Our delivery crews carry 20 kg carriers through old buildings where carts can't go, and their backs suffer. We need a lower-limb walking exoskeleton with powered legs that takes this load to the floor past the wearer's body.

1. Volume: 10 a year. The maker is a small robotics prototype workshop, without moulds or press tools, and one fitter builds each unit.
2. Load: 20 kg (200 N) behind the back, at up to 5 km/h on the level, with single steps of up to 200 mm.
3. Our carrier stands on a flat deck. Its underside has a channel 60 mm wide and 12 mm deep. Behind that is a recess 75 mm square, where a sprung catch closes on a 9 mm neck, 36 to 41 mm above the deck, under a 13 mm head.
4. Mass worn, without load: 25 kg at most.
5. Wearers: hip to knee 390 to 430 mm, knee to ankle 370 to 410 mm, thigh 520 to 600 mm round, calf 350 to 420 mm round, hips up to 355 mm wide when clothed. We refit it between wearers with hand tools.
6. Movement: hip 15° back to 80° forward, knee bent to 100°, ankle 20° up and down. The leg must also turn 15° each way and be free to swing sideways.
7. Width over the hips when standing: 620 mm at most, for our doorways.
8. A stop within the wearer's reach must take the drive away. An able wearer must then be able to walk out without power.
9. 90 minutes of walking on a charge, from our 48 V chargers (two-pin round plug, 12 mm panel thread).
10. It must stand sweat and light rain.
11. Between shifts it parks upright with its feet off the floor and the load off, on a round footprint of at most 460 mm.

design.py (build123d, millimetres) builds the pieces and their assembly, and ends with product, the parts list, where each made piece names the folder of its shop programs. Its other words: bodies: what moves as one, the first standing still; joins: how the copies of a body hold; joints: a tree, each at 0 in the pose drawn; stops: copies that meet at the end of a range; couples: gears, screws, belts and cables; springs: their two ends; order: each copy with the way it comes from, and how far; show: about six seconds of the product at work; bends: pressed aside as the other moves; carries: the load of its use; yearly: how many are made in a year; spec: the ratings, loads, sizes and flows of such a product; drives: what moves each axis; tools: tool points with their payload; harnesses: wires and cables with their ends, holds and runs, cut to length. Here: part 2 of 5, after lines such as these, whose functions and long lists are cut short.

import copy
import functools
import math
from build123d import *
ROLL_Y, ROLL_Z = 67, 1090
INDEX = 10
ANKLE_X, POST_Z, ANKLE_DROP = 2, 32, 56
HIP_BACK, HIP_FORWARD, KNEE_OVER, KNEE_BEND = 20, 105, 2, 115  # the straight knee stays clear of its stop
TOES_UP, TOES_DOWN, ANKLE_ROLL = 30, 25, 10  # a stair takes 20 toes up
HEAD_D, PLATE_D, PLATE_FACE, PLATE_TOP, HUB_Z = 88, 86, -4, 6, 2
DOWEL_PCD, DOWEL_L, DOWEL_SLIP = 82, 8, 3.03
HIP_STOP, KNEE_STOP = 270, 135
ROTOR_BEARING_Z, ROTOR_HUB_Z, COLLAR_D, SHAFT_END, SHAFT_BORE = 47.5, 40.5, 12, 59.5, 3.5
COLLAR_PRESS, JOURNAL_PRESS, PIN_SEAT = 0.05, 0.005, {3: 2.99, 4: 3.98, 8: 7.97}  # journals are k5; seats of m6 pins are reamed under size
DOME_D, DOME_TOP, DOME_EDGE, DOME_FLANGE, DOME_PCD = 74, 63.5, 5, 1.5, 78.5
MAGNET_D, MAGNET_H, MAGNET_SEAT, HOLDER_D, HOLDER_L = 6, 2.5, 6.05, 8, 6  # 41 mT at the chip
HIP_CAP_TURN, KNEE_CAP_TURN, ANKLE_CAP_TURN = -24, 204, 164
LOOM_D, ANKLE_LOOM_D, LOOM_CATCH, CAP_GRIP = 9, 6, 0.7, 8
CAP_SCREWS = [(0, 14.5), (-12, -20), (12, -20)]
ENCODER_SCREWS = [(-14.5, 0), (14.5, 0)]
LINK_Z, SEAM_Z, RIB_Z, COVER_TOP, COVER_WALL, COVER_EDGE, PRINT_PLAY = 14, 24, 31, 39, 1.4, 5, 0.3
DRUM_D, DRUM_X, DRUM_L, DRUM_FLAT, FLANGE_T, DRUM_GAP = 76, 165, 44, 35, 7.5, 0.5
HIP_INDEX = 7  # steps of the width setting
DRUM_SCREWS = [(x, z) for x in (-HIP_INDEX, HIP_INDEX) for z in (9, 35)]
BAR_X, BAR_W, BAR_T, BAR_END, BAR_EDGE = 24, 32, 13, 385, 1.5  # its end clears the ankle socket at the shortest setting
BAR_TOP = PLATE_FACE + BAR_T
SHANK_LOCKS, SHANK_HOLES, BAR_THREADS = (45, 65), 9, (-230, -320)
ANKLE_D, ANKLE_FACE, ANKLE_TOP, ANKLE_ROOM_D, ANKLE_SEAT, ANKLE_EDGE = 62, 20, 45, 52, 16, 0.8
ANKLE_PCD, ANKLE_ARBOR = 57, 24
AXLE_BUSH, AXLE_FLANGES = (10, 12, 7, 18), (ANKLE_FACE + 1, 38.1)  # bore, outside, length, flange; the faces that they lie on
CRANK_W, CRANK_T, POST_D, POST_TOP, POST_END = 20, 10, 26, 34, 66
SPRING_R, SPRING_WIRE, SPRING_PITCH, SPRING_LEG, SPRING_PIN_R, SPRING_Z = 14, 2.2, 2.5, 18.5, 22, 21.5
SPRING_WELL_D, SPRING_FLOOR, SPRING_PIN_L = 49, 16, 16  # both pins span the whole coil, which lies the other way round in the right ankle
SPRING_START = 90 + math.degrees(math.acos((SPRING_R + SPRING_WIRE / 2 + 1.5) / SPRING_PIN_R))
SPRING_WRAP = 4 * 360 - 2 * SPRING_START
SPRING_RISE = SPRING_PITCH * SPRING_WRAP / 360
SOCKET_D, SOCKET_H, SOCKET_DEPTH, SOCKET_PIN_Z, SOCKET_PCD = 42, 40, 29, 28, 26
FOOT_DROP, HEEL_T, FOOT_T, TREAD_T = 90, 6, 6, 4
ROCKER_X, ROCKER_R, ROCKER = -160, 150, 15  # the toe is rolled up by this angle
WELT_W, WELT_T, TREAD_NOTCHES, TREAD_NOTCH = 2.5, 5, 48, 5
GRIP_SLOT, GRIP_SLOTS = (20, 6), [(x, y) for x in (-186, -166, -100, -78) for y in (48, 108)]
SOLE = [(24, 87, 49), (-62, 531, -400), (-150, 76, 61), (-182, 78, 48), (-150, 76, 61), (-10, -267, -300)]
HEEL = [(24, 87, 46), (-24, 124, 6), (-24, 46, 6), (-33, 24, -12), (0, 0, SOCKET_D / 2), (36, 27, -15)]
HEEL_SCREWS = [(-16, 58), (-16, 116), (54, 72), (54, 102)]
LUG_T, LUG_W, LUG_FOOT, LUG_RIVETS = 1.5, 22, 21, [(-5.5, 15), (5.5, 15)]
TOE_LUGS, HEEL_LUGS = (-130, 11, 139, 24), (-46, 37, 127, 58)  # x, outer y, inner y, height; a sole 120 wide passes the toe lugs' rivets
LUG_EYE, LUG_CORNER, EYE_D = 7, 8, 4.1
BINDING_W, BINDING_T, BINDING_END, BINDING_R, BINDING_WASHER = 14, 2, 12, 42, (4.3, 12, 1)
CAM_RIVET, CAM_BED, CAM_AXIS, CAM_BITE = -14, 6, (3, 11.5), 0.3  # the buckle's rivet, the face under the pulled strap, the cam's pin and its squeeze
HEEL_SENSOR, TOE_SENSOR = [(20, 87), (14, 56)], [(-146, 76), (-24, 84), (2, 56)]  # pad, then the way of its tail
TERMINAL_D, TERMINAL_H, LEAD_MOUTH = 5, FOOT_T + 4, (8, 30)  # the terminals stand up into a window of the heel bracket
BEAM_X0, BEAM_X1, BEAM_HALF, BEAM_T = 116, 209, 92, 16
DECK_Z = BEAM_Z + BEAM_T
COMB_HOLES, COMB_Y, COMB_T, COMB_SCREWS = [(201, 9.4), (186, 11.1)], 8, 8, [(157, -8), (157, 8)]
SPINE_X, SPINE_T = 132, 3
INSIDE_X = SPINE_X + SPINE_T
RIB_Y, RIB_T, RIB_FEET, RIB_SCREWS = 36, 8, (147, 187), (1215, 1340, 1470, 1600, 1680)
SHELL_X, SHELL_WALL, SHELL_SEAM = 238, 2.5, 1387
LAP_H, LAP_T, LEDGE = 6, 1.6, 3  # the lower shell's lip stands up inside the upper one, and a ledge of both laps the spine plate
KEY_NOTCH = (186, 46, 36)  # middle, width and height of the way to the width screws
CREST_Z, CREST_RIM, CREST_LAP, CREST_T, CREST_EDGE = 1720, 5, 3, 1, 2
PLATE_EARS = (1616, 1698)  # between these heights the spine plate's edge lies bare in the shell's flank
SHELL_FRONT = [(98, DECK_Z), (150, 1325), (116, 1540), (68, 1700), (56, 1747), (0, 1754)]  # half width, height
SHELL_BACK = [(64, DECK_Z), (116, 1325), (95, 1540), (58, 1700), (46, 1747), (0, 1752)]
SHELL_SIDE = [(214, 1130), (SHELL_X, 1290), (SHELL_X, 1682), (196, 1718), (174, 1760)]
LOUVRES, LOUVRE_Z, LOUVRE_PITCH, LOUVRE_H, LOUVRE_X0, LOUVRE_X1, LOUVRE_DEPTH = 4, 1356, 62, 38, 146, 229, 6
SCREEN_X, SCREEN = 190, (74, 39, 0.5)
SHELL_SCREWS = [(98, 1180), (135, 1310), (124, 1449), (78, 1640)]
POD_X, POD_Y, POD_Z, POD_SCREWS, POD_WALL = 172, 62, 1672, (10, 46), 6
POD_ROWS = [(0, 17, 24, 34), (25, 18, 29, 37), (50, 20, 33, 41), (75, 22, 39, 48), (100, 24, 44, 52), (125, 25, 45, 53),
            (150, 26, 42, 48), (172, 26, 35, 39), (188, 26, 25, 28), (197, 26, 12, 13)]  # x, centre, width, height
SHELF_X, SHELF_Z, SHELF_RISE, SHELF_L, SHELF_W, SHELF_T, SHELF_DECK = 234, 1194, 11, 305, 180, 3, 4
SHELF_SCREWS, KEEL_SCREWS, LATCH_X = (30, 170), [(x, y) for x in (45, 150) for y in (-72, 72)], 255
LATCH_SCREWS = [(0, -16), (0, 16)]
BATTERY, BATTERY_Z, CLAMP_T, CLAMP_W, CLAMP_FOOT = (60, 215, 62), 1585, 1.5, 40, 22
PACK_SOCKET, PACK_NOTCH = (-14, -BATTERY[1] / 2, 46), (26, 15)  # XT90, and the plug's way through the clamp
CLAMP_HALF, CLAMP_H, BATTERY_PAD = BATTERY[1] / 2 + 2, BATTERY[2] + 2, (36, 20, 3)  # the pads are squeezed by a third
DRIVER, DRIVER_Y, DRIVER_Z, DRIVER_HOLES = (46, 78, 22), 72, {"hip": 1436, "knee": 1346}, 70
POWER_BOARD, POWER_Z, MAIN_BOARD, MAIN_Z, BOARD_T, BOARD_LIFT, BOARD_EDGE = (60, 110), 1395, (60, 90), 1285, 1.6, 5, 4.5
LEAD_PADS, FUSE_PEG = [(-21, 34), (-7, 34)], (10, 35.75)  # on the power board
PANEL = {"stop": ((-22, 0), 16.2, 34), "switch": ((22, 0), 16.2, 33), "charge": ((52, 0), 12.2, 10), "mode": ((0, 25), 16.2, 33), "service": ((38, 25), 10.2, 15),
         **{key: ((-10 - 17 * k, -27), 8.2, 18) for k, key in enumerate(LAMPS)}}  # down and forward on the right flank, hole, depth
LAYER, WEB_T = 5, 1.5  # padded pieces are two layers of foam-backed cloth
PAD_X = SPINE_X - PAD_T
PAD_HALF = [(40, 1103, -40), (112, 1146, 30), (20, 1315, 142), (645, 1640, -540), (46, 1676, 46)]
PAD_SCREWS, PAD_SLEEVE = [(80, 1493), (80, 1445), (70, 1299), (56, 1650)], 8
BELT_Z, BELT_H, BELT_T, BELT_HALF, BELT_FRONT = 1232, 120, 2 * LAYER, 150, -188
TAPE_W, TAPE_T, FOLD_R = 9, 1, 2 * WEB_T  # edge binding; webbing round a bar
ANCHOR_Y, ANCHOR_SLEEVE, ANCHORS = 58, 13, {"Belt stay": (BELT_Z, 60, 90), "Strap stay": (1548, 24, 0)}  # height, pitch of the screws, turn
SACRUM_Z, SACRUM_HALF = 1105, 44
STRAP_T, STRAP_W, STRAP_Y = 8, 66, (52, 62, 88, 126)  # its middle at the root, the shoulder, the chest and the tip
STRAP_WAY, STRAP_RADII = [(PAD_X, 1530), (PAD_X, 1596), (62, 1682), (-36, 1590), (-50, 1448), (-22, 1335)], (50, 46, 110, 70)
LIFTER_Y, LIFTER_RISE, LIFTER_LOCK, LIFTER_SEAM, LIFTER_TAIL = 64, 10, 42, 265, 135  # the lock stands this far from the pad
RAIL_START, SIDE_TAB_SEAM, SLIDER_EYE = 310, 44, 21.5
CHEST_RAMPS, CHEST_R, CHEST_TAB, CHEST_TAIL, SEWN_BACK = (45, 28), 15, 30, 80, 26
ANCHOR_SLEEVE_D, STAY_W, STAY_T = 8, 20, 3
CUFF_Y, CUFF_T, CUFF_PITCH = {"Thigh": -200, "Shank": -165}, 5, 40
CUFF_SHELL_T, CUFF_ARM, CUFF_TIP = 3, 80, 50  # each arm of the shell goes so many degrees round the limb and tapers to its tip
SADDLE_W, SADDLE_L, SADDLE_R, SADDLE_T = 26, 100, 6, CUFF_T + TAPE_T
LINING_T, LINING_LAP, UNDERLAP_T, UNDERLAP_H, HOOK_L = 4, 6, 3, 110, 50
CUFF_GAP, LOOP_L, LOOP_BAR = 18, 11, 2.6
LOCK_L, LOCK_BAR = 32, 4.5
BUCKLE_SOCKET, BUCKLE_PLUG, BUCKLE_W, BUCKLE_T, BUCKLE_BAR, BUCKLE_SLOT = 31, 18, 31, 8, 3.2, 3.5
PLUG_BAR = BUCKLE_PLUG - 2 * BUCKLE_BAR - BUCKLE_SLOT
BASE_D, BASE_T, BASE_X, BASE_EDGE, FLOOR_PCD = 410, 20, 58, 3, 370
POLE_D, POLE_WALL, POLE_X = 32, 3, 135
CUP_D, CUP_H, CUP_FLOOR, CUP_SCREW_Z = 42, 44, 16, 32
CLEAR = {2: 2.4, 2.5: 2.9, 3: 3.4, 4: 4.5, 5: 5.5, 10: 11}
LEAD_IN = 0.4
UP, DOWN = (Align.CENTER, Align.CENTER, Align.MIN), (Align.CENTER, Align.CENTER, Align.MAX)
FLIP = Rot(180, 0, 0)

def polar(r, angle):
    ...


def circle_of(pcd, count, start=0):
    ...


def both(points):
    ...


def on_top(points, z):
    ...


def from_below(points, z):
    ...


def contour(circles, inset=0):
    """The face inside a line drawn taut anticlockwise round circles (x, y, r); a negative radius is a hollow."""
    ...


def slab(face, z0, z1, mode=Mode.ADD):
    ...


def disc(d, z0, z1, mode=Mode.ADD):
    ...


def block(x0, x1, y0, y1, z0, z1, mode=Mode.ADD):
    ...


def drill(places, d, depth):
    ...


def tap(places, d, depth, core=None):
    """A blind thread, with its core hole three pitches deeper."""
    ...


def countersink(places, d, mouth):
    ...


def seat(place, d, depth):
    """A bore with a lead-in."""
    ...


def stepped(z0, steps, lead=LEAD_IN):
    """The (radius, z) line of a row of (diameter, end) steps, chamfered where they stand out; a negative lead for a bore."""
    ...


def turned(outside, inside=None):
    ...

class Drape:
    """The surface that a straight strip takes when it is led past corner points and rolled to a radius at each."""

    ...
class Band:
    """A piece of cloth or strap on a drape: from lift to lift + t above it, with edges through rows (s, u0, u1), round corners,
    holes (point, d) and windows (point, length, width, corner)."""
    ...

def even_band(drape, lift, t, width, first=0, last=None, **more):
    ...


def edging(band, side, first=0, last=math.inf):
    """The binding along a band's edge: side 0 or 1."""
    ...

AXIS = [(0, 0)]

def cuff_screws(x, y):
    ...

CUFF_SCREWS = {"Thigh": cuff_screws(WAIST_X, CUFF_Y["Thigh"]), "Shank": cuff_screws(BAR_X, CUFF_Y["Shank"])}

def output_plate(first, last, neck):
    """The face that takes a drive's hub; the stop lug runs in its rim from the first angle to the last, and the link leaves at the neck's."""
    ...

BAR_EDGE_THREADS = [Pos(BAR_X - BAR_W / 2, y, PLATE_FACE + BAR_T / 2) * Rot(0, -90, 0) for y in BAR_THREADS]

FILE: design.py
def make_shank_link():
    front, back = BAR_X - BAR_W / 2, BAR_X + BAR_W / 2
    with BuildPart() as link:
        slab(contour([(0, 0, PLATE_D / 2), (front - 40, -82, -40), (front + 6, 6 - BAR_END, 6), (back - 6, 6 - BAR_END, 6), (back + 200, -70, -200)]), PLATE_FACE, BAR_TOP)
        chamfer(link.edges().group_by(Axis.Z)[-1], BAR_EDGE)
        disc(HEAD_D + 4, PLATE_TOP, BAR_TOP, Mode.SUBTRACT)
        countersink(on_top(AXIS, BAR_TOP), HEAD_D + 4, HEAD_D + 4 + 2 * BAR_EDGE)
        output_plate(KNEE_STOP - KNEE_BEND, KNEE_STOP + KNEE_OVER, 290)
        chamfer(link.faces().sort_by(Axis.Z)[0].outer_wire().edges(), BAR_EDGE)
        drill(on_top([(BAR_X, (k + 1) * INDEX - BAR_END) for k in range(SHANK_HOLES)], BAR_TOP), 5.2, BAR_T)
        tap(from_below(CUFF_SCREWS["Shank"], PLATE_FACE), 5, 7.5)
        tap(BAR_EDGE_THREADS, 3, 5)
    return link.part


# ---------------------------------------------------------------- ankle and foot

ANKLE_SCREWS = circle_of(ANKLE_PCD, 4)[:3]
ANKLE_DOWELS = circle_of(ANKLE_PCD, 4, 45)[:2]  # they take the blow of the stops, 0.8 kN each at 45 N m


def make_ankle_plate():
    with BuildPart() as plate:
        slab(contour([(0, 0, ANKLE_D / 2 + 1), (BAR_X - ANKLE_X, SHANK_LOCKS[1], BAR_W / 2)]), BAR_TOP, ANKLE_FACE)
        chamfer(plate.edges().group_by(Axis.Z)[0], ANKLE_EDGE)
        disc(ANKLE_ROOM_D - 0.05, ANKLE_FACE, ANKLE_FACE + 1)
        with BuildSketch(Plane.XY.offset(SPRING_FLOOR)):  # well for the spring, round a boss that carries on its arbor
            Circle(SPRING_WELL_D / 2)
            Circle(ANKLE_ARBOR / 2, mode=Mode.SUBTRACT)
        extrude(amount=ANKLE_FACE, mode=Mode.SUBTRACT)
        seat(Pos(0, 0, AXLE_FLANGES[0]), AXLE_BUSH[1], AXLE_BUSH[2] - 0.7)
        drill([Pos(0, SPRING_PIN_R, SPRING_FLOOR)], PIN_SEAT[3], SPRING_FLOOR)
        drill(on_top(ANKLE_DOWELS, ANKLE_FACE), PIN_SEAT[3], DOWEL_L / 2)
        drill(from_below(ANKLE_SCREWS, BAR_TOP), 4.8, ANKLE_SEAT - BAR_TOP)
        drill(from_below(ANKLE_SCREWS, BAR_TOP), CLEAR[2.5], ANKLE_FACE)
        drill(from_below([(BAR_X - ANKLE_X, y) for y in SHANK_LOCKS], BAR_TOP), 5, ANKLE_FACE)
    return plate.part


def make_ankle_housing():
    with BuildPart() as cup:
        disc(ANKLE_D, ANKLE_FACE, ANKLE_TOP)
        fillet(cup.edges().sort_by(Axis.Z)[-1], DOME_EDGE)
        seat(Pos(0, 0, ANKLE_FACE) * FLIP, ANKLE_ROOM_D, AXLE_FLANGES[1] - ANKLE_FACE)
        seat(Pos(0, 0, AXLE_FLANGES[1]) * FLIP, AXLE_BUSH[1], ANKLE_TOP)
        side = CRANK_W / 2 + 0.02  # the mouth's ends are the crank's stops
        slab(contour([(0, 0, side), (*polar(ANKLE_D, 270 - TOES_UP), side), (*polar(ANKLE_D, 270 + TOES_DOWN), side)]), ANKLE_FACE, AXLE_FLANGES[1], Mode.SUBTRACT)
        tap(from_below(ANKLE_SCREWS, ANKLE_FACE), 2.5, 6.5)
        drill(from_below(ANKLE_DOWELS, ANKLE_FACE), DOWEL_SLIP, DOWEL_L / 2 + 0.5)
        tap([Rot(0, 0, ANKLE_CAP_TURN) * p for p in on_top(CAP_SCREWS + ENCODER_SCREWS, ANKLE_TOP)], 2, 4.3)
    return cup.part


def make_ankle_crank():
    with BuildPart() as crank:
        root = [(CRANK_W / 2 + 4, -POST_TOP - 2, 0), (CRANK_W / 2 + 4, -POST_TOP, 0), (CRANK_W / 2 + 2.5, 2.5 - POST_TOP, -2.5)]
        slab(contour([(0, 0, CRANK_W / 2), *[(-x, y, r) for x, y, r in root[::-1]], *root]), -CRANK_T / 2, CRANK_T / 2)
        Cylinder(POST_D / 2, 2 * POST_TOP, rotation=(90, 0, 0), mode=Mode.INTERSECT)
        with BuildSketch(Plane.XZ.offset(POST_TOP)):
            Circle(POST_D / 2)
        extrude(amount=POST_END - POST_TOP)
        chamfer(crank.edges().sort_by(Axis.Y)[0], 1)
        seat(Pos(0, 0, -CRANK_T / 2) * FLIP, COLLAR_D, CRANK_T)
        drill([Pos(0, -SPRING_PIN_R, CRANK_T / 2)], PIN_SEAT[3], CRANK_T)
        drill([Pos(POST_D, -ANKLE_DROP, 0) * Rot(0, 90, 0)], 10, 2 * POST_D)
    return crank.part


AXLE_D = AXLE_BUSH[0] - 0.02  # f7
AXLE_PROFILE = (stepped(AXLE_FLANGES[0] - 5.7, [(AXLE_D, AXLE_FLANGES[0] + 1.05), (ANKLE_ARBOR, POST_Z - CRANK_T / 2), (COLLAR_D + COLLAR_PRESS, POST_Z + CRANK_T / 2), (AXLE_D, ANKLE_TOP)], 0.3),)


def make_ankle_axle():  # its collar is the spring's arbor
    with BuildPart() as axle:
        turned(*AXLE_PROFILE)
        drill(on_top(AXIS, ANKLE_TOP), MAGNET_SEAT, MAGNET_H)
    return axle.part


def make_ankle_spring():  # lifts the toes
    coil = Edge.make_helix(SPRING_PITCH, SPRING_RISE, SPRING_R).moved(Pos(0, 0, -SPRING_RISE / 2) * Rot(0, 0, SPRING_START))
    first, last = [Vector(*polar(1, SPRING_START + wound + 90)) for wound in (0, SPRING_WRAP)]
    with BuildPart() as spring:
        with BuildLine() as path:
            Line(coil @ 0 - first * SPRING_LEG, coil @ 0)
            add(coil)
            Line(coil @ 1, coil @ 1 + last * SPRING_LEG)
        with BuildSketch(Plane(coil @ 0 - first * SPRING_LEG, z_dir=first)):
            Circle(SPRING_WIRE / 2)
        sweep(path=path.wire(), is_frenet=True)
    return spring.part


SOCKET_PROFILE = (stepped(0, [(SOCKET_D, SOCKET_H)], 1),)


def make_ankle_socket():
    tilt = math.radians(ANKLE_ROLL + 0.1)
    sway = POST_D / math.cos(tilt) + 2 * (SOCKET_H - SOCKET_PIN_Z) * math.tan(tilt)  # the rim is the roll stop
    with BuildPart() as socket:
        turned(*SOCKET_PROFILE)
        with BuildSketch(Plane.XY.offset(SOCKET_H)):
            SlotOverall(sway, POST_D + 0.3, rotation=90)
        extrude(amount=-SOCKET_DEPTH, mode=Mode.SUBTRACT)
        drill([Pos(SOCKET_D, 0, SOCKET_PIN_Z) * Rot(0, 90, 0)], PIN_SEAT[8], 2 * SOCKET_D)
        tap(from_below(circle_of(SOCKET_PCD, 3, 90), 0), 5, 7.5, 9.5)
    return socket.part


def make_ankle_pad():  # squeezed 1 mm by the post, it centres the foot in roll
    with BuildPart() as pad:
        disc(POST_D - 2, 0, 8)
        Hole(4)
    return pad.part


def make_heel_bracket():
    with BuildPart() as heel:
        slab(contour(HEEL), 0, HEEL_T)
        slab(contour([(*LEAD_MOUTH, 3), (*HEEL_SENSOR[-1], 4), (*TOE_SENSOR[-1], 4)]), 0, HEEL_T, Mode.SUBTRACT)
        drill(on_top(HEEL_SCREWS, HEEL_T), 4, HEEL_T)
        drill(on_top(circle_of(SOCKET_PCD, 3, 90), HEEL_T), CLEAR[5], HEEL_T)
    return heel.part


def lug_places(lugs):
    x, outer, inner, _ = lugs
    return [Pos(x, outer, 0), Pos(x, inner, 0) * Rot(0, 0, 180)]


RIVET_PLACES = [place * Pos(x, y, 0) for lugs in (TOE_LUGS, HEEL_LUGS) for place in lug_places(lugs) for x, y in LUG_RIVETS]
RIVET_HOLES = [tuple(place.position)[:2] for place in RIVET_PLACES]
FOOT_HOLES = {CLEAR[4]: HEEL_SCREWS, TERMINAL_D + 0.4: [HEEL_SENSOR[-1], TOE_SENSOR[-1]]}
TREAD_HOLES = {9: HEEL_SCREWS, 6.5: RIVET_HOLES}
TREAD_EDGE = [tuple(contour(SOLE, -WELT_W).outer_wire() @ (k / TREAD_NOTCHES))[:2] for k in range(TREAD_NOTCHES)]
ROCKER_L = ROCKER_R * math.radians(ROCKER)


def on_sole(x, y=0):
    """Where a point of the flat sole lies once the toe is rolled up."""
    rolled = min(max(ROCKER_X - x, 0), ROCKER_L)
    return Pos(ROCKER_X, y, ROCKER_R) * Rot(0, math.degrees(rolled / ROCKER_R), 0) * Pos(x - ROCKER_X + rolled, 0, -ROCKER_R)


def sole_layer(inset, z0, z1):
    """A layer of the sole: flat from the heel to the ball, then the rocker and the straight toe."""
    outline, tip, sections = contour(SOLE, inset), ROCKER_X - ROCKER_L, []
    for x in (tip + ROCKER_L * k / 8 for k in range(9)):
        y0, y1 = sorted(v.Y for v in outline.intersect(Edge.make_line((x, -200), (x, 200))).vertices())
        sections.append(on_sole(x) * Wire.make_polygon([(0, y0, z0), (0, y1, z0), (0, y1, z1), (0, y0, z1)]))
    toe = outline.split(Plane.YZ.offset(tip), Keep.BOTTOM).moved(on_sole(tip) * Pos(-tip, 0, z0))
    with BuildPart() as layer:
        slab(outline.split(Plane.YZ.offset(ROCKER_X), Keep.TOP), z0, z1)
        add(Solid.make_loft(sections))
        extrude(toe, amount=z1 - z0, dir=Plane(on_sole(tip)).z_dir)
    return layer.part


def make_foot_plate():  # stiff, as a mountain boot's sole is: at heel-off it rolls over its rocker
    blank = sole_layer(0, -FOOT_T, 0)
    with BuildPart() as plate:
        add(blank)
        for d, holes in FOOT_HOLES.items():
            drill(on_top(holes, 0), d, FOOT_T)
        drill(RIVET_PLACES, 3.1, FOOT_T)
    return plate.part


def make_tread():
    blank = sole_layer(-WELT_W, -FOOT_T - TREAD_T, -FOOT_T)
    with BuildPart() as tread:
        add(blank)
        for d, holes in (*TREAD_HOLES.items(), (TREAD_NOTCH, TREAD_EDGE)):
            drill([on_sole(*at) for at in holes], d, 2 * (FOOT_T + TREAD_T))
        with BuildSketch(*[on_sole(*at) for at in GRIP_SLOTS]):
            SlotOverall(*GRIP_SLOT, rotation=90)
        extrude(amount=-2 * (FOOT_T + TREAD_T), mode=Mode.SUBTRACT)
    return tread.part


def make_welt():  # a rubber rim round the foot plate's edge
    blank, room = sole_layer(-WELT_W, -FOOT_T, WELT_T - FOOT_T), sole_layer(0, -FOOT_T - 1, 1)
    with BuildPart() as welt:
        add(blank)
        add(room, mode=Mode.SUBTRACT)
    return welt.part


def lug(height):
    with BuildPart() as angle:
        with BuildSketch(Plane.YZ):
            add(contour([(2 * LUG_T, 2 * LUG_T, 2 * LUG_T), (LUG_FOOT, 0, 0), (LUG_FOOT, LUG_T, 0), (2 * LUG_T, 2 * LUG_T, -LUG_T), (LUG_T, height, 0), (0, height, 0)]))
        extrude(amount=LUG_W / 2, both=True)
        fillet(angle.edges().filter_by(Axis.Y).group_by(Axis.Z)[-1], LUG_CORNER)
        drill(on_top(LUG_RIVETS, LUG_T), 3.1, LUG_T)
        drill([Pos(0, 0, height - LUG_EYE) * Rot(90, 0, 0)], EYE_D, LUG_T)
    return angle.part


def make_toe_lug():
    return lug(TOE_LUGS[3])


def make_heel_lug():
    return lug(HEEL_LUGS[3])


def arch(lugs, angle, reach, over=0):
    """The way from the outer lug to the inner one, at an angle from the backward horizontal, and their eyes; its outer side may stand off."""
    x, outer, inner, height = lugs
    way = Vector(math.cos(math.radians(angle)), 0, math.sin(math.radians(angle)))
    a, b = Vector(x, outer - over, height - LUG_EYE), Vector(x, inner, height - LUG_EYE)
    return Drape([a - way * BINDING_END, a + way * (reach + over), b + way * (reach + over), b - way * BINDING_END], (0, -1, 0), (BINDING_R + over, BINDING_R)), a, b


def binding(name, lugs, angle, reach, layer, buckle):
    """A short strap carries the buckle; the long one is pulled through under its cam and ends in a free tail."""
    (short, outer, _), (long, _, inner) = arch(lugs, angle, reach), arch(lugs, angle, reach, CAM_BED)
    lift, rivet = layer * BINDING_T, buckle + CAM_RIVET
    BANDS[f"{name}_buckle_strap"] = even_band(short, lift, BINDING_T, BINDING_W, 0, rivet + BINDING_END, holes=[(outer, EYE_D), (short.frame(rivet)[0], EYE_D)])
    BANDS[f"{name}_strap"] = even_band(long, lift, BINDING_T, BINDING_W, buckle - 42, holes=[(inner, EYE_D)])
    return short.place(buckle, 0, lift)


HEEL_ARCH, *HEEL_EYES = arch(HEEL_LUGS, 8, 122)
BANDS = {"heel_strap": even_band(HEEL_ARCH, 0, BINDING_T, BINDING_W, holes=[(eye, EYE_D) for eye in HEEL_EYES])}
BUCKLE_AT = {"toe": binding("toe", TOE_LUGS, 115, 46, 0, 108), "instep": binding("instep", HEEL_LUGS, 115, 88, 1, 48)}


def make_band(name):
    return BANDS[name].solid()


def make_toe_strap():
    return BANDS["toe_strap"].solid()


def make_heel_strap():
    return BANDS["heel_strap"].solid()


def make_instep_strap():
    return BANDS["instep_strap"].solid()


# ---------------------------------------------------------------- cuffs

def cuff_drape(y, front, back, outer, inner, radii):
    """Once round the limb and a quarter more, so that the straps can bridge the opening on the inner side."""
    r_inner, r_back, r_front = radii
    corners = [(front, inner + r_inner + 8), (front, inner), (back, inner), (back, outer), (front, outer), (front, inner), (front + r_inner + 7, inner)]
    return Drape([(x, y, z) for x, z in corners], (-1, 0, 0), (r_inner, r_inner, r_back, r_front, r_inner))


def cuff_band(drape, half, dip, middle):
    first, last = drape.zones[2][0] + 7 + CUFF_GAP, drape.length
    rows = [(first + (last - first) * share, -half + dip * top, half - dip * bottom) for share, top, bottom in ((0, 1, 0.5), (0.3, 0.2, 0), (0.7, 0, 0), (1, 1, 0.5))]
    return Band(drape, -CUFF_T, CUFF_T, rows, corner=20, windows=[(middle, SADDLE_W + 0.6, SADDLE_L + 0.6, SADDLE_R)])


def shell_band(drape, lift, t, lap, screws, d):
    """A C round the limb's outer half: as high as the saddle at the link, tapering along each arm."""
    (rear, rear_l, *_), (front, front_l, *_) = drape.zones[5], drape.zones[7]
    stations = ((rear + rear_l * (1 - CUFF_ARM / 90) - lap, CUFF_TIP), (rear + rear_l, SADDLE_L), (front, SADDLE_L), (front + front_l * CUFF_ARM / 90 + lap, CUFF_TIP))
    return Band(drape, lift, t, [(s, -high / 2 - lap, high / 2 + lap) for s, high in stations], corner=10 + lap, holes=[(p, d) for p in screws], step=2)

def cuff_bands(limb, drape, half, dip, outer, width, tail):
    """The cuff with its bound edges, and inside it a rigid shell under a lining. A tab holds the loop; the strap goes through it
    and closes on itself by hook and loop, and can be let out until only its hook tape is left beyond the loop."""
    screws = [(x, y, outer) for x, y in CUFF_SCREWS[limb.capitalize()]]
    cuff = BANDS[f"{limb}_cuff"] = cuff_band(drape, half, dip, screws[1])
    BANDS[f"{limb}_top_binding"], BANDS[f"{limb}_bottom_binding"] = edging(cuff, 0), edging(cuff, 1)
    BANDS[f"{limb}_shell"] = shell_band(drape, -CUFF_T - CUFF_SHELL_T, CUFF_SHELL_T, 0, screws, CLEAR[5])
    BANDS[f"{limb}_lining"] = shell_band(drape, -CUFF_T - CUFF_SHELL_T - LINING_T, LINING_T, LINING_LAP, screws, 11)
    loop, reach = drape.zones[2][0] - 24, LOOP_L / 2 + FOLD_R - 0.5
    fold = drape.length - loop - reach
    tab, strap = drape.folded(loop - reach, 22), drape.reversed().folded(fold, tail)
    BANDS[f"{limb}_underlap"] = even_band(drape, -CUFF_T - UNDERLAP_T, UNDERLAP_T, UNDERLAP_H, loop, cuff.stations[0][0] + tail - HOOK_L - 10, corner=20)
    BANDS[f"{limb}_tab"] = even_band(tab, 0, WEB_T, width, loop - reach - 26, step=1)
    BANDS[f"{limb}_strap"] = even_band(strap, 0, WEB_T, width, fold - tail - 42, step=1)
    BANDS[f"{limb}_loop_tape"] = even_band(strap, WEB_T, WEB_T, width, fold - tail - 36, fold - 8)
    BANDS[f"{limb}_tail_loop_tape"] = even_band(strap, 2 * WEB_T, WEB_T, width, fold - tail + HOOK_L + 1, fold - 8)
    BANDS[f"{limb}_hook_tape"] = even_band(strap, 2 * WEB_T, WEB_T, width, fold - tail, fold - tail + HOOK_L)
    return drape.place(loop, 0, FOLD_R - 0.2)


THIGH_DRAPE = cuff_drape(CUFF_Y["Thigh"], -130, 48, LINK_Z - TAPE_T, -150, (65, 70, 80))  # for thighs of 490 to 640 round
SHANK_DRAPE = cuff_drape(CUFF_Y["Shank"], -48, 86, PLATE_FACE - TAPE_T, -114, (44, 48, 58))  # for calves of 330 to 450 round
THIGH_STRAPS, SHANK_STRAPS = (22, -38), (28, -34)
LOOP_AT = {"Thigh": cuff_bands("thigh", THIGH_DRAPE, 82, 26, LINK_Z, 38, 190), "Shank": cuff_bands("shank", SHANK_DRAPE, 75, 14, PLATE_FACE, 25, 160)}


def make_thigh_cuff():
    return BANDS["thigh_cuff"].solid()


def make_shank_cuff():
    return BANDS["shank_cuff"].solid()


def make_thigh_strap():
    return BANDS["thigh_strap"].solid()


def make_shank_strap():
    return BANDS["shank_strap"].solid()


def make_thigh_shell():  # takes the drive's push and pull from the link to the front and back of the limb
    return BANDS["thigh_shell"].solid()


def make_shank_shell():
    return BANDS["shank_shell"].solid()


def make_cuff_saddle():  # stands in a window of the cloth, so that the shell is bolted to the link metal on metal
    with BuildPart() as saddle:
        with BuildSketch():
            RectangleRounded(SADDLE_W, SADDLE_L, SADDLE_R)
        extrude(amount=-SADDLE_T)
        drill(on_top(cuff_screws(0, 0), 0), CLEAR[5], SADDLE_T)
    return saddle.part


def anchor_screws(name):
    return on_top(both([(ANCHORS[name][1] / 2, 0)]), STAY_T)


def make_anchor(name):  # clamps the root of a belt half or a shoulder strap to the spine plate
    with BuildPart() as stay:
        with BuildSketch():
            SlotOverall(ANCHORS[name][1] + 26, STAY_W)
        extrude(amount=STAY_T)
        drill(anchor_screws(name), CLEAR[4], STAY_T)
        countersink(anchor_screws(name), CLEAR[4], 9)
    return stay.part


ANCHOR_PLACES = {name: [Pos(side * ANCHOR_Y, z) * Rot(0, 0, turn) for side in (-1, 1)] for name, (z, _, turn) in ANCHORS.items()}
ANCHOR_HOLES = [tuple((place * screw).position)[:2] for name, places in ANCHOR_PLACES.items() for place in places for screw in anchor_screws(name)]


# ---------------------------------------------------------------- back unit

def on_spine(y, z, x=INSIDE_X):
    """A place on the spine plate: X across, Y up, Z backward."""
    return Plane((x, y, z), (0, 1, 0), (1, 0, 0)).location


SHELF = Pos(SHELF_X, 0, SHELF_Z) * Rot(0, -SHELF_RISE, 0)
FLANK_OUT = (Vector(0, *SHELL_FRONT[1]) - Vector(0, *SHELL_FRONT[0])).cross(Vector(SHELL_X, *SHELL_BACK[1]) - Vector(SPINE_X, *SHELL_FRONT[1])).normalized()
FLANK = Plane((Vector(SPINE_X, *SHELL_FRONT[1]) + Vector(SHELL_X, *SHELL_BACK[0])) / 2, Vector(0, *SHELL_FRONT[0]) - Vector(0, *SHELL_FRONT[1]), FLANK_OUT).location * Pos(-20, 0, 0)
CLAMP_SCREWS = [(x, side * (BATTERY[1] / 2 + CLAMP_FOOT - 7)) for x in (-12, 12) for side in (-1, 1)]


def board_holes(size):
    return [(a * (size[0] / 2 - BOARD_EDGE), b * (size[1] / 2 - BOARD_EDGE)) for a in (-1, 1) for b in (-1, 1)]


def shell_outline(rows, inset=0, crest=0, below=0):
    """The back unit's outline across the wearer: a straight lower flank, a bowed upper flank and the crest."""
    foot, waist, bow, neck, corner, top = [Vector(w - inset * 1.1, z) for w, z in rows]
    foot += (foot - waist).normalized() * below
    corner, top = corner - Vector(crest, inset + crest), Vector(0, top.Y - inset - crest)
    right = [Edge.make_line(foot, waist), Edge.make_three_point_arc(waist, bow, neck), Edge.make_line(neck, corner)]
    left = lambda p: Vector(-p.X, p.Y)
    return Face(Wire([*right, Edge.make_three_point_arc(corner, top, left(corner)), Edge.make_line(left(corner), left(neck)),
                      Edge.make_three_point_arc(left(neck), left(bow), left(waist)), Edge.make_line(left(waist), left(foot)), Edge.make_line(left(foot), foot)]))


def shell_body(inset):
    with BuildPart() as body:
        loft([Plane.YZ.offset(x) * shell_outline(rows, inset, below=2) for x, rows in ((SPINE_X, SHELL_FRONT), (SHELL_X, SHELL_BACK))], ruled=True)
        side = contour([(SPINE_X - 20, SHELL_SIDE[0][1], 0), *[(x - inset * 1.1, z - inset * 0.4, 0) for x, z in SHELL_SIDE], (SPINE_X - 20, SHELL_SIDE[-1][1], 0)])
        extrude(Plane.XZ * side, amount=200, both=True, mode=Mode.INTERSECT)
        if not inset:
            fillet([e for e in body.edges() if e.center().X > SPINE_X + 1 and e.center().Z > 1200 and (e.bounding_box().size.X < 50 and e.bounding_box().size.Z > 12)], 4)
    return body.part


def flank_point(x, z, inset):
    """A point of the bowed upper flank, on the right."""
    widths = []
    for rows in (SHELL_FRONT, SHELL_BACK):
        bow = Edge.make_three_point_arc(*[(w - inset * 1.1, height) for w, height in rows[1:4]])
        widths.append(bow.arc_center.X + math.sqrt(bow.radius ** 2 - (z - bow.arc_center.Y) ** 2))
    return Vector(x, widths[0] + (widths[1] - widths[0]) * (x - SPINE_X) / (SHELL_X - SPINE_X), z)


def screen_land(z, side):
    """The flat behind a louvre; its Z points into the back unit."""
    middle, behind, above = [Vector(p.X, side * p.Y, p.Z) for p in (flank_point(SCREEN_X + a, z + b, LOUVRE_DEPTH + SHELL_WALL) for a, b in ((0, 0), (1, 0), (0, 1)))]
    return Plane(middle, behind - middle, (behind - middle).cross(above - middle) * side).location


LOUVRE_LEVELS = [LOUVRE_Z + k * LOUVRE_PITCH for k in range(LOUVRES)]


@functools.cache
def back_shell():
    outside, skin, room, floor = [shell_body(inset) for inset in (0, SHELL_WALL - 0.7, SHELL_WALL, LOUVRE_DEPTH)]
    with BuildPart() as bosses:
        with Locations(*[screen_land(z, side) for z in LOUVRE_LEVELS for side in (-1, 1)]):
            Box(2 * (SCREEN_X - LOUVRE_X0 + 8), LOUVRE_H + 4 * SHELL_WALL, 2 * LOUVRE_DEPTH, align=DOWN)
        for side in (-1, 1):
            block(POD_X - 6, SHELL_X, side * (POD_Y - POD_WALL), side * 200, POD_Z - 25, POD_Z + 25)
        with Locations(*[on_spine(y, z) for y, z in both(SHELL_SCREWS)]):
            Box(20, 12, 10, align=UP)
        with BuildSketch(Plane.YZ.offset(INSIDE_X)):
            add(shell_outline(SHELL_FRONT))
            add(shell_outline(SHELL_FRONT, SHELL_WALL + LEDGE, 7, below=2), mode=Mode.SUBTRACT)
            with Locations((0, SHELL_SEAM)):
                Rectangle(400, 2 * (LAP_H + PRINT_PLAY), mode=Mode.SUBTRACT)
        extrude(amount=LAP_T)
        add(skin, mode=Mode.INTERSECT)
    with BuildPart() as recesses:
        for z in LOUVRE_LEVELS:
            block(LOUVRE_X0, LOUVRE_X1, -200, 200, z - LOUVRE_H / 2, z + LOUVRE_H / 2)
        add(floor, mode=Mode.SUBTRACT)
    with BuildPart() as shell:
        add(outside)
        add(room, mode=Mode.SUBTRACT)
        add(bosses.part)
        with BuildSketch(Plane.YZ.offset(SPINE_X)):  # the crest's frame round the spine plate
            add(shell_outline(SHELL_FRONT, 1.2))
            add(shell_outline(SHELL_FRONT, SHELL_WALL + 0.5, 7), mode=Mode.SUBTRACT)
            with Locations((0, SHELL_FRONT[3][1] + 2)):
                Rectangle(200, 100, align=(Align.CENTER, Align.MIN), mode=Mode.INTERSECT)
        extrude(amount=SPINE_T)
        block(SPINE_X - 1, INSIDE_X, -200, 200, PLATE_EARS[0] - PRINT_PLAY, PLATE_EARS[1] + PRINT_PLAY, Mode.SUBTRACT)
        fillet([e for e in shell.edges() if e.center().Z > CREST_Z and outside.shell().distance_to(e.center()) < 0.01], CREST_EDGE)
        add(recesses.part, mode=Mode.SUBTRACT)
        for k, z in enumerate(LOUVRE_LEVELS):
            up = 1 if k >= LOUVRES / 2 else -1
            window = Face(Wire.make_polygon([(LOUVRE_X0 + x, 0, z + up * h) for x, h in ((14, -14), (74, -14), (74, 0), (52, 0), (36, 12), (14, 12))]))
            extrude(window, amount=200, both=True, mode=Mode.SUBTRACT)
        for side in (-1, 1):
            block(POD_X - 3, SHELL_X + 1, side * POD_Y, side * 200, POD_Z - 22, POD_Z + 22, Mode.SUBTRACT)
        drill([Pos(POD_X + x, -100, POD_Z) * Rot(90, 0, 0) for x in POD_SCREWS], CLEAR[5], 200)
        drill([on_spine(y, z) * FLIP for y, z in both(SHELL_SCREWS)], 5, 7.5)
        for at, d, _ in PANEL.values():
            drill([FLANK * Pos(*at, 1)], d, 6)
        middle, wide, high = KEY_NOTCH
        with BuildSketch(Plane.XZ):  # a key reaches the width screws from each side
            with Locations((middle, DECK_Z)):
                RectangleRounded(wide, 2 * high, 8)
        extrude(amount=200, both=True, mode=Mode.SUBTRACT)
        split(bisect_by=Plane.XY.offset(DECK_Z + 0.5), keep=Keep.TOP)
        for y in (-RIB_Y, RIB_Y):  # the ribs pass out to the shelf
            block(200, SHELL_X, y - RIB_T / 2 - 1, y + RIB_T / 2 + 1, DECK_Z, SHELF_Z - 2, Mode.SUBTRACT)
    return shell.part


def shell_half(keep, seam):  # parted to fit the printer
    whole = back_shell()
    with BuildPart() as half:
        add(whole)
        split(bisect_by=Plane.XY.offset(seam), keep=keep)
    return half.part


def make_upper_shell():
    return shell_half(Keep.TOP, SHELL_SEAM + 0.1)


def make_lower_shell():
    half = shell_half(Keep.BOTTOM, SHELL_SEAM - 0.1)
    skin, play, inside = [shell_body(SHELL_WALL + inset) for inset in (-0.7, PRINT_PLAY, PRINT_PLAY + LAP_T)]
    with BuildPart() as shell:
        add(half)
        for body, top in ((skin, -1), (play, LAP_H)):
            with BuildPart():
                block(INSIDE_X + PRINT_PLAY, SHELL_X, -200, 200, SHELL_SEAM - 5, SHELL_SEAM + top)
                add(body, mode=Mode.INTERSECT)
                add(inside, mode=Mode.SUBTRACT)
    return shell.part


def make_vent_screen():  # water-repellent polyester mesh: air passes, rain and grit don't
    with BuildPart() as screen:
        with BuildSketch():
            RectangleRounded(*SCREEN[:2], 3)
        extrude(amount=SCREEN[2])
    return screen.part


def pod_body(rows, wall=0):
    return Solid.make_loft([Plane((x, 0, out), (0, 1, 0), (1, 0, 0)) * Wire([Edge.make_ellipse(high / 2 - wall, wide / 2 - wall)]) for x, out, wide, high in rows])


def make_pod():  # steadies the top of the load; the robot is lifted by its hip arms, in line with its centre of mass
    with BuildPart() as pod:
        add(pod_body(POD_ROWS))
        add(pod_body(POD_ROWS[2:-1], 3), mode=Mode.SUBTRACT)
        with BuildSketch():
            with Locations((sum(POD_SCREWS) / 2, 0)):
                RectangleRounded(52, 22, 5)
        extrude(amount=14)
        drill(from_below([(x, 0) for x in POD_SCREWS], 0), 6, 9.5)
        drill(from_below([(x, 0) for x in (80, 160)], 0), 6, 20)  # powder outlets
    return pod.part


def crest_face(lap):
    """The sunk field of the crest, grown by the lap."""
    with BuildSketch() as field:
        add(shell_outline(SHELL_FRONT, SHELL_WALL + 1.3 + CREST_RIM - lap, 7))
        split(bisect_by=Plane.XZ.offset(lap - CREST_Z), keep=Keep.BOTTOM)
        fillet(field.vertices(), 4)
    return field.face()


def make_crest_panel():
    field = crest_face(CREST_LAP)
    with BuildPart() as panel:
        slab(field, 0, CREST_T)
    return panel.part


def make_spine_plate():  # an unbroken wall between the wearer and the electrics
    field = crest_face(0)
    holes = {3: [(x, z + y) for size, z in ((POWER_BOARD, POWER_Z), (MAIN_BOARD, MAIN_Z)) for x, y in board_holes(size)]
             + both([(DRIVER_Y, z + side * DRIVER_HOLES / 2) for z in DRIVER_Z.values() for side in (-1, 1)])
             + both(PAD_SCREWS) + [(x, BATTERY_Z + y) for x, y in CLAMP_SCREWS],
             4: ANCHOR_HOLES, CLEAR[4]: both(SHELL_SCREWS + [(RIB_Y, z) for z in RIB_SCREWS])}
    with BuildPart() as plate:
        with BuildSketch():
            add(shell_outline(SHELL_FRONT, 0.5))
            with Locations((0, sum(PLATE_EARS) / 2)):
                Rectangle(400, PLATE_EARS[1] - PLATE_EARS[0], mode=Mode.INTERSECT)
            add(shell_outline(SHELL_FRONT, SHELL_WALL + 1.3, 7))
            for d, places in holes.items():
                with Locations(*places):
                    Circle(d / 2, mode=Mode.SUBTRACT)
            add(field, mode=Mode.SUBTRACT)
        extrude(amount=SPINE_T)
    return plate.part


def under_shelf(x, depth):
    at = (SHELF * Pos(x, 0, -SHELF_T - depth)).position
    return at.X, at.Z


RIB_THREADS = [([Pos(x, DECK_Z, RIB_T / 2) * Rot(90, 0, 0) for x in RIB_FEET], 5, 12),
               ([Pos(INSIDE_X, z, RIB_T / 2) * Rot(0, -90, 0) for z in RIB_SCREWS], 4, 8.5),
               ([Pos(*under_shelf(x, 0), RIB_T / 2) * Rot(0, 0, SHELF_RISE) * Rot(-90, 0, 0) for x in SHELF_SCREWS], 4, 8.5)]


def make_spine_rib():  # carries the shelf's load to the pelvis beam
    with BuildPart() as rib:
        slab(contour([(INSIDE_X, DECK_Z, 0), (BEAM_X1 - 8, DECK_Z, 0), (*under_shelf(70, 30), 0), (*under_shelf(185, 13), 0), (*under_shelf(185, 0), 0),
                      (*under_shelf(-30, -40), -40), (INSIDE_X + 56, 1330, -40), (INSIDE_X + 10, RIB_SCREWS[-1] + 8, 4), (INSIDE_X, RIB_SCREWS[-1] + 12, 0)]), 0, RIB_T)
        slab(contour([(208, 1165, 11), (*under_shelf(12, 24), 7)]), 0, RIB_T, Mode.SUBTRACT)
        slab(contour([(155, 1176, 11), (178, 1170, 6), (149, 1194, 5)]), 0, RIB_T, Mode.SUBTRACT)
        for places, d, depth in RIB_THREADS:
            tap(places, d, depth)
    return rib.part


BEAM_SEAT, RIB_SEAT = 7.5, 10


def make_pelvis_beam():  # its index holes set the width between the hips
    with BuildPart() as beam:
        half = [(BEAM_X1 - 6, 34, 6), (BEAM_X1 - 10, BEAM_HALF - 10, 10), (168, BEAM_HALF - 10, 10), (INSIDE_X + 14, 44, 14), (INSIDE_X - 8, 28, -8)]
        slab(contour([(176, 20, -8), *half, (POLE_X, 0, POLE_X - BEAM_X0), *[(x, -y, r) for x, y, r in half[::-1]], (176, -20, -8)]), 0, BEAM_T)
        rows = sorted({(DRUM_X + along, side * ROLL_Y) for _, along in DRUM_SCREWS for side in (-1, 1)})
        with BuildSketch(Plane.XY.offset(BEAM_SEAT)):
            with Locations(*rows):
                SlotCenterToCenter(4 * HIP_INDEX, 10.6, rotation=90)
        extrude(amount=BEAM_T, mode=Mode.SUBTRACT)
        drill(on_top([(x, y + k * HIP_INDEX) for x, y in rows for k in range(-2, 3)], BEAM_SEAT), CLEAR[5], BEAM_SEAT)
        feet = from_below([(x, side * RIB_Y) for x in RIB_FEET for side in (-1, 1)], 0)
        drill(feet, CLEAR[5], BEAM_T)
        drill(feet, 9.5, BEAM_T - RIB_SEAT)
        drill([Pos(POLE_X, 0, BEAM_T)], 10, BEAM_T)
        tap(on_top(COMB_SCREWS, BEAM_T), 4, 8.5)
    return beam.part


def make_loom_comb():  # the four looms snap into it
    with BuildPart() as comb:
        with BuildSketch():
            with Locations((180, 0)):
                RectangleRounded(58, 28, 2)
            for x, d in COMB_HOLES:
                with Locations((x, -COMB_Y), (x, COMB_Y)):
                    Circle(d / 2, mode=Mode.SUBTRACT)
                with Locations((x, -2 * COMB_Y), (x, 2 * COMB_Y)):
                    Rectangle(d - LOOM_CATCH, 2 * COMB_Y, mode=Mode.SUBTRACT)
        extrude(amount=COMB_T)
        drill(on_top(COMB_SCREWS, COMB_T), CLEAR[4], COMB_T)
        drill(on_top(COMB_SCREWS, COMB_T), 8.2, 3)
    return comb.part


def make_battery_clamp():
    half, high, t = CLAMP_HALF, CLAMP_H, CLAMP_T
    foot = BATTERY[1] / 2 + CLAMP_FOOT
    side = [(half - t, high - t, -t), (half + 2 * t, 2 * t, 2 * t), (foot, 0, 0), (foot, t, 0), (half + 2 * t, 2 * t, -t), (half - t, high - t, 2 * t)]
    with BuildPart() as clamp:
        extrude(Plane.YZ * contour(side + [(-y, z, r) for y, z, r in side[::-1]]), amount=CLAMP_W / 2, both=True)
        drill(on_top(CLAMP_SCREWS, t), CLEAR[3] + 0.4, t)
        x, y, z = PACK_SOCKET  # the battery's plug passes through the lower wall
        block(x - PACK_NOTCH[0] / 2, x + PACK_NOTCH[0] / 2, y, y - 4 * t, z - PACK_NOTCH[1] / 2, z + PACK_NOTCH[1] / 2, Mode.SUBTRACT)
    return clamp.part


def make_battery_pad():
    with BuildPart() as pad:
        Box(*BATTERY_PAD, align=DOWN)
    return pad.part


SHELF_HOLES = [(x, y) for x in SHELF_SCREWS for y in (-RIB_Y, RIB_Y)]
LATCH_HOLES = [(LATCH_X + x, y) for x, y in LATCH_SCREWS]


def make_shelf_plate():
    with BuildPart() as plate:
        with BuildSketch():
            with Locations((SHELF_L / 2, 0)):
                RectangleRounded(SHELF_L - 5, SHELF_W - 5, 3)
            with Locations((100, 0)):
                RectangleRounded(160, 44, 12, mode=Mode.SUBTRACT)
            with Locations(*[(x, y) for x in (98, 225) for y in (-62, 62)]):
                RectangleRounded(80, 26, 10, mode=Mode.SUBTRACT)
        extrude(amount=-SHELF_T)
        drill(on_top(SHELF_HOLES, 0), CLEAR[4], SHELF_T)
        drill(on_top(KEEL_SCREWS + LATCH_HOLES, 0), 3.2, SHELF_T)
    return plate.part


def frustum(low, high, mode=Mode.ADD):
    """Between two level rectangles (x0, x1, width, z)."""
    loft([Face(Wire.make_polygon([(x0, -w / 2, z), (x1, -w / 2, z), (x1, w / 2, z), (x0, w / 2, z)])) for x0, x1, w, z in (low, high)], ruled=True, mode=mode)


def make_shelf_cover():
    with BuildPart() as cover:
        with BuildSketch(Plane.XY.offset(-SHELF_T)):
            with Locations((SHELF_L / 2, 0)):
                RectangleRounded(SHELF_L, SHELF_W, 5)
        extrude(amount=SHELF_T + SHELF_DECK)
        fillet(cover.edges().group_by(Axis.Z)[-1], 2.5)
        with BuildSketch():
            with Locations((SHELF_L / 2, 0)):
                RectangleRounded(SHELF_L - 4.2, SHELF_W - 4.2, 3)
        extrude(amount=-SHELF_T, mode=Mode.SUBTRACT)
        frustum((6, LATCH_X - 36, 56, SHELF_DECK), (14, LATCH_X - 42, 36, SHELF_DECK + 10))  # guide ridge for the load's carrier
        frustum((7, LATCH_X - 38, 56, 0), (15, LATCH_X - 44, 33, SHELF_DECK + 7.5), Mode.SUBTRACT)
        drill(from_below(SHELF_HOLES, 0), 9, 2.6)
        drill(on_top(KEEL_SCREWS + LATCH_HOLES, SHELF_DECK), 3.2, SHELF_DECK)
        drill(on_top(KEEL_SCREWS, SHELF_DECK), 6.2, SHELF_DECK - 1.5)
    return cover.part


def make_shelf_keel():
    with BuildPart() as keel:
        frustum((58, 74, 136, -44), (2, 244, SHELF_W - 6, -1.5))
        block(2, 244, 3 - SHELF_W / 2, SHELF_W / 2 - 3, -1.5, 0)
        frustum((59, 74, 132, -42), (5, 236, SHELF_W - 11, 0), Mode.SUBTRACT)
        for x, y in KEEL_SCREWS:
            block(x - 5, x + 5, y * 0.92, y * 1.14, -10, 0)
        drill(on_top(KEEL_SCREWS, 0), 2.3, 10)
        for y in (-RIB_Y, RIB_Y):
            block(0, 52, y - RIB_T / 2 - 0.5, y + RIB_T / 2 + 0.5, -37, 0, Mode.SUBTRACT)
    return keel.part


def make_latch_block():  # its peg enters the load's carrier, whose sprung catch drops into the groove
    with BuildPart() as latch:
        frustum((-34, 34, 70, 0), (-32, 32, 66, 11))
        frustum((-25, 25, 52, 11), (-18, 18, 38, 36))
        fillet([e for e in latch.edges() if e.center().Z > 12 or 1 < e.center().Z < 10], 4)
        disc(9, 36, 41)
        disc(13, 41, 48)
        chamfer(latch.edges().group_by(Axis.Z)[-1], 2.5)
        drill(from_below(LATCH_SCREWS, 0), 2.3, 9)
    return latch.part


def plain_board(size):
    with BuildPart() as board:
        with BuildSketch():
            RectangleRounded(*size, 3)
        extrude(amount=BOARD_T)
        drill(on_top(board_holes(size), BOARD_T), 3.2, BOARD_T)
    return board.part


def make_power_board():
    blank = plain_board(POWER_BOARD)
    with BuildPart() as board:
        add(blank)
        drill(on_top(LEAD_PADS, BOARD_T), 4.4, BOARD_T)
        drill(on_top([FUSE_PEG], BOARD_T), 2.4, BOARD_T)
    return board.part


def make_controller_board():
    return plain_board(MAIN_BOARD)


# ---------------------------------------------------------------- back pad, belt and shoulder straps

PAD_OUTLINE = PAD_HALF + [(-y, z, r) for y, z, r in PAD_HALF[::-1]]


def make_back_pad():
    with BuildPart() as pad:
        slab(contour(PAD_OUTLINE), 0, LAYER)
        drill(on_top(both(PAD_SCREWS), LAYER), 6, LAYER)
        drill(on_top(ANCHOR_HOLES, LAYER), ANCHOR_SLEEVE_D + 0.3, LAYER)
    return pad.part


def make_pad_binding():
    with BuildPart() as tape:
        slab(contour(PAD_OUTLINE), 0, 2)
        slab(contour(PAD_OUTLINE, 9), 0, 2, Mode.SUBTRACT)
        split(bisect_by=Plane.XZ.offset(-BELT_Z - BELT_H / 2), keep=Keep.BOTTOM)
    return tape.part


def cushion(circles):
    with BuildPart() as pad:
        slab(contour(circles), 0, LAYER)
    return pad.part


def make_side_cushion():
    return cushion([(0, -28, 27), (0, 44, 17)])


def make_spine_cushion():
    return cushion([(-22, -70, 22), (22, -70, 22), (28, 66, 18), (-28, 66, 18)])


def make_sacral_cushion():  # hangs in front of the pelvis socket and the beam's nose
    return cushion([(0, SACRUM_Z + 34, 34), (SACRUM_HALF - 14, BELT_Z + 44, 14), (14 - SACRUM_HALF, BELT_Z + 44, 14)])


def make_sacral_filler():  # levels the sacral cushion with the belt's lining
    return cushion([(0, BELT_Z - 20, 36), (0, BELT_Z + 20, 36)])


def anchor_eyes(name, side):
    return [((PAD_X, *tuple((ANCHOR_PLACES[name][side] * screw).position)[:2]), ANCHOR_SLEEVE_D + 0.3) for screw in anchor_screws(name)]


def belt_drape(side, lap):
    way = [(PAD_X, side * 4), (PAD_X, side * BELT_HALF), (BELT_FRONT - lap, side * BELT_HALF), (BELT_FRONT - lap, -side * (BELT_HALF + lap)), (-52, -side * (BELT_HALF + lap))]
    return Drape([(x, y, BELT_Z) for x, y in way], (1, 0, 0), (32, 130, 130 + lap))


INNER_BELT, OUTER_BELT = belt_drape(-1, 0), belt_drape(1, BELT_T + 2 * WEB_T)
OUTER_BELT_EDGES = [(300, -BELT_H / 2, BELT_H / 2), (520, -48, 56), (OUTER_BELT.length, -40, 52)]
INNER_BELT_END, BELT_SEAM = INNER_BELT.zones[5][0] - 2, INNER_BELT.zones[3][0] - 14
for layer, lift, first in (("belt", -LAYER, 0), ("belt_lining", -BELT_T, ANCHOR_Y + STAY_W / 2)):
    BANDS[f"inner_{layer}"] = even_band(INNER_BELT, lift, LAYER, BELT_H, first, INNER_BELT_END, corner=26, holes=() if first else anchor_eyes("Belt stay", 0))
    BANDS[f"outer_{layer}"] = Band(OUTER_BELT, lift, LAYER, [(first, -BELT_H / 2, BELT_H / 2), *OUTER_BELT_EDGES], corner=34, holes=() if first else anchor_eyes("Belt stay", 1))
BANDS["belt_webbing"] = Band(OUTER_BELT, 0, WEB_T, [(300, -26, 4), (OUTER_BELT.length - 6, -26, 4)])
BANDS["belt_tab"] = Band(OUTER_BELT, WEB_T, WEB_T, [(OUTER_BELT.zones[4][0], -26, 4), (OUTER_BELT.length - 85, -26, 4)])
BANDS["belt_loop_tape"] = even_band(INNER_BELT, 0, WEB_T, BELT_H - 2 * TAPE_W, BELT_SEAM, INNER_BELT_END - 24)
BANDS["belt_hook_tape"] = Band(OUTER_BELT, -BELT_T - WEB_T, WEB_T, [(OUTER_BELT.zones[4][0] + 28, -30, 42), (OUTER_BELT.length - 16, -30, 42)])
for name, belt, side, first in (("belt_binding", "outer", 0, 130), ("belt_hem", "outer", 1, 130), ("inner_belt_binding", "inner", 1, 130), ("inner_belt_hem", "inner", 0, 130)):
    BANDS[name] = edging(BANDS[f"{belt}_belt"], side, first, OUTER_BELT.length - 26 * side)

SHOULDER = Drape([(x, 0, z) for x, z in STRAP_WAY], (1, 0, 0), STRAP_RADII)
CHEST_S = SHOULDER.zones[6][0] + SHOULDER.zones[6][1] - 18
STRAP_S = (190, CHEST_S, SHOULDER.length)


def shoulder_band(lift, t, first=0):
    return Band(SHOULDER, lift, t, [(s, y - w / 2, y + w / 2) for s, y, w in zip((first, *STRAP_S), STRAP_Y, (STRAP_W, STRAP_W, STRAP_W, 44))],
                corner=8, holes=() if first else anchor_eyes("Strap stay", 0))


def side_drape():
    """From the shoulder strap's tip round the ribs to the belt."""
    start, fold = (SHOULDER.place(SHOULDER.length - s, BELT_HALF + TAPE_T - u) for s, u in ((86, 30), (8, 0)))
    _, _, normal = SHOULDER.frame(SHOULDER.length)
    down = SHOULDER.zones[-1][3] * 78 - normal * 30
    return Drape([start.position, fold.position, fold.position + down.normalized() * 200], normal, (10,))


def rail_band():
    """Sewn down at its two ends only; between them it is woven through the chest slider, over its middle bar."""
    hump = [SHOULDER.place(CHEST_S + s, 0, lift).position for s, lift in ((-9, 0), (-3.5, FOLD_R), (3.5, FOLD_R), (9, 0))]
    rail = Drape([*SHOULDER.points[:4], *hump, *SHOULDER.points[4:]], (1, 0, 0), (*STRAP_RADII[:3], 4, 2.5, 2.5, 4, STRAP_RADII[3]))
    rows = ((RAIL_START, STRAP_Y[2] - 8), (CHEST_S - 18, STRAP_Y[2]), (CHEST_S + 20, STRAP_Y[2]), (rail.length - SIDE_TAB_SEAM - 1, BELT_HALF + TAPE_T - 30))
    return Band(rail, 0, WEB_T, [(s, y - 12.5, y + 12.5) for s, y in rows], step=1)


def lifter_bands():
    """The load lifter: a tab on the back pad holds a ladder lock; the webbing rises to it off the shoulder, and comes back as the tail."""
    over, (along, up) = SHOULDER.reversed(), polar(1, LIFTER_RISE)
    start, _, _, way, *_, radius, _ = over.zones[5]
    leave = start + radius * (math.atan2(way.Z, way.X) - math.radians(LIFTER_RISE))
    top = over.frame(leave)[0]
    span = (PAD_X - top.X) / along
    root = top + Vector(along, 0, up) * span
    tab = Drape([root + Vector(0, 0, SEWN_BACK), root, top], (-1, 0, 0), (5,))
    lock = tab.length - span + LIFTER_LOCK
    BANDS["lifter_tab"] = even_band(tab.folded(lock - LOCK_L / 2 + LOCK_BAR - FOLD_R, 20), 0, WEB_T, 25, step=1)
    tail = over.led(leave, [(span, 0, 0)]).folded(leave + span - LIFTER_LOCK + LOCK_BAR / 2 - FOLD_R, LIFTER_TAIL)
    BANDS["shoulder_tail"] = even_band(tail, 0, WEB_T, 25, over.length - LIFTER_SEAM, step=1)
    return tab.place(lock)


def chest_bands():
    """The slack chest strap, bowed forward; X down, Y to the left, Z forward. Each half goes round its slider's eye and is sewn back;
    the right one is sewn round the socket's bar too, the left one is threaded through the plug and ends in a tail."""
    bar, halves = FOLD_R - WEB_T, []
    for side, rise in zip((1, -1), CHEST_RAMPS):
        along, out = polar(1, rise)
        way, normal = Vector(0, -side * along, out), Vector(0, side * out, along)
        under = Vector(0, side * (STRAP_Y[2] - SLIDER_EYE), FOLD_R) - normal * bar
        halves.append(Drape([under + way * SEWN_BACK, under], -normal, ()).led(SEWN_BACK, [(math.pi * bar, bar, -math.pi), (2 * STRAP_Y[2], 0, 0)]))
    (eye, _, left_at, left_way, *_), (_, _, right_at, right_way, right_normal, *_) = (half.zones[-1] for half in halves)
    turn, socket = math.radians(sum(CHEST_RAMPS)), eye + CHEST_TAB + FOLD_R + BUCKLE_SOCKET - BUCKLE_BAR
    ramp = (right_at - left_at).dot(right_normal) / left_way.dot(right_normal) - CHEST_R * math.tan(turn / 2)
    bow, buckle = halves[0].led(eye + ramp, [(CHEST_R * turn, CHEST_R, -turn), (STRAP_Y[2], 0, 0)]), halves[1].place(socket)
    fold = bow.zones[-1][0] + (bow.zones[-1][2] - buckle.position).dot(right_way) - PLUG_BAR - FOLD_R
    BANDS["chest_tab"] = even_band(halves[1].folded(eye + CHEST_TAB, SEWN_BACK - FOLD_R), 0, WEB_T, 25, step=0.6)
    BANDS["chest_webbing"] = even_band(bow.folded(fold, CHEST_TAIL), 0, WEB_T, 25, step=0.6)
    return buckle


SIDE_DRAPE, LIFTER_LOCK_AT, CHEST_BUCKLE_AT = side_drape(), lifter_bands(), chest_bands()
BANDS["shoulder_strap"] = shoulder_band(LAYER - STRAP_T, STRAP_T - LAYER)
BANDS["shoulder_lining"] = shoulder_band(-STRAP_T, LAYER, 30)
BANDS["shoulder_webbing"] = rail_band()
LOCK_S = SIDE_DRAPE.zones[2][0] + 52
SIDE_RUN = Drape([SIDE_DRAPE.frame(s)[0] for s in (SIDE_DRAPE.length, LOCK_S - LOCK_L)], SIDE_DRAPE.frame(LOCK_S)[2], ())
BANDS["side_tab"] = even_band(SIDE_DRAPE.folded(LOCK_S - LOCK_L / 2 + LOCK_BAR - FOLD_R, 16), 0, WEB_T, 25, 86 - SIDE_TAB_SEAM, step=1.5)
BANDS["side_webbing"] = even_band(SIDE_RUN.folded(SIDE_DRAPE.length - LOCK_S + LOCK_BAR / 2 - FOLD_R, 140), 0, WEB_T, 25, step=1)


def make_inner_belt():
    return BANDS["inner_belt"].solid()


def make_outer_belt():
    return BANDS["outer_belt"].solid()


def make_inner_belt_lining():
    return BANDS["inner_belt_lining"].solid()


def make_outer_belt_lining():
    return BANDS["outer_belt_lining"].solid()


def make_belt_webbing():
    return BANDS["belt_webbing"].solid()


def make_belt_binding():
    return BANDS["belt_binding"].solid()


def make_shoulder_strap():
    return BANDS["shoulder_strap"].solid()


def make_shoulder_lining():
    return BANDS["shoulder_lining"].solid()


def make_shoulder_webbing():
    return BANDS["shoulder_webbing"].solid()


def make_side_webbing():
    return BANDS["side_webbing"].solid()


def make_stay_flap():  # sewn on along its top edge; it lifts off the stay's screws
    with BuildPart() as flap:
        with BuildSketch():
            RectangleRounded(STRAP_W, 46, 8)
        extrude(amount=WEB_T)
    return flap.part


def make_chest_webbing():
    return BANDS["chest_webbing"].solid()

# ---------------------------------------------------------------- stand

CUP_PROFILE = (stepped(0, [(CUP_D, CUP_H)], 1),
               stepped(0, [(CLEAR[10], CUP_FLOOR), (POLE_D + 0.2, CUP_H)], -LEAD_IN)[:-2] + [(POLE_D / 2 + 0.1, CUP_H - 4), (POLE_D / 2 + 2.5, CUP_H)])  # a funnel finds the pole
CUP_SCREWS = [Rot(0, 0, a) * Pos(CUP_D / 2, 0, CUP_SCREW_Z) * Rot(0, 90, 0) for a in (-45, 45)]


def make_stand_base():
    with BuildPart() as base:
        disc(BASE_D, 0, BASE_T)
        chamfer(base.edges().sort_by(Axis.Z)[-1], BASE_EDGE)
        drill([Pos(POLE_X - BASE_X, 0, BASE_T)], 10, BASE_T)
        drill(on_top(circle_of(FLOOR_PCD, 4, 45), BASE_T), CLEAR[10], BASE_T)  # for floor anchors
    return base.part
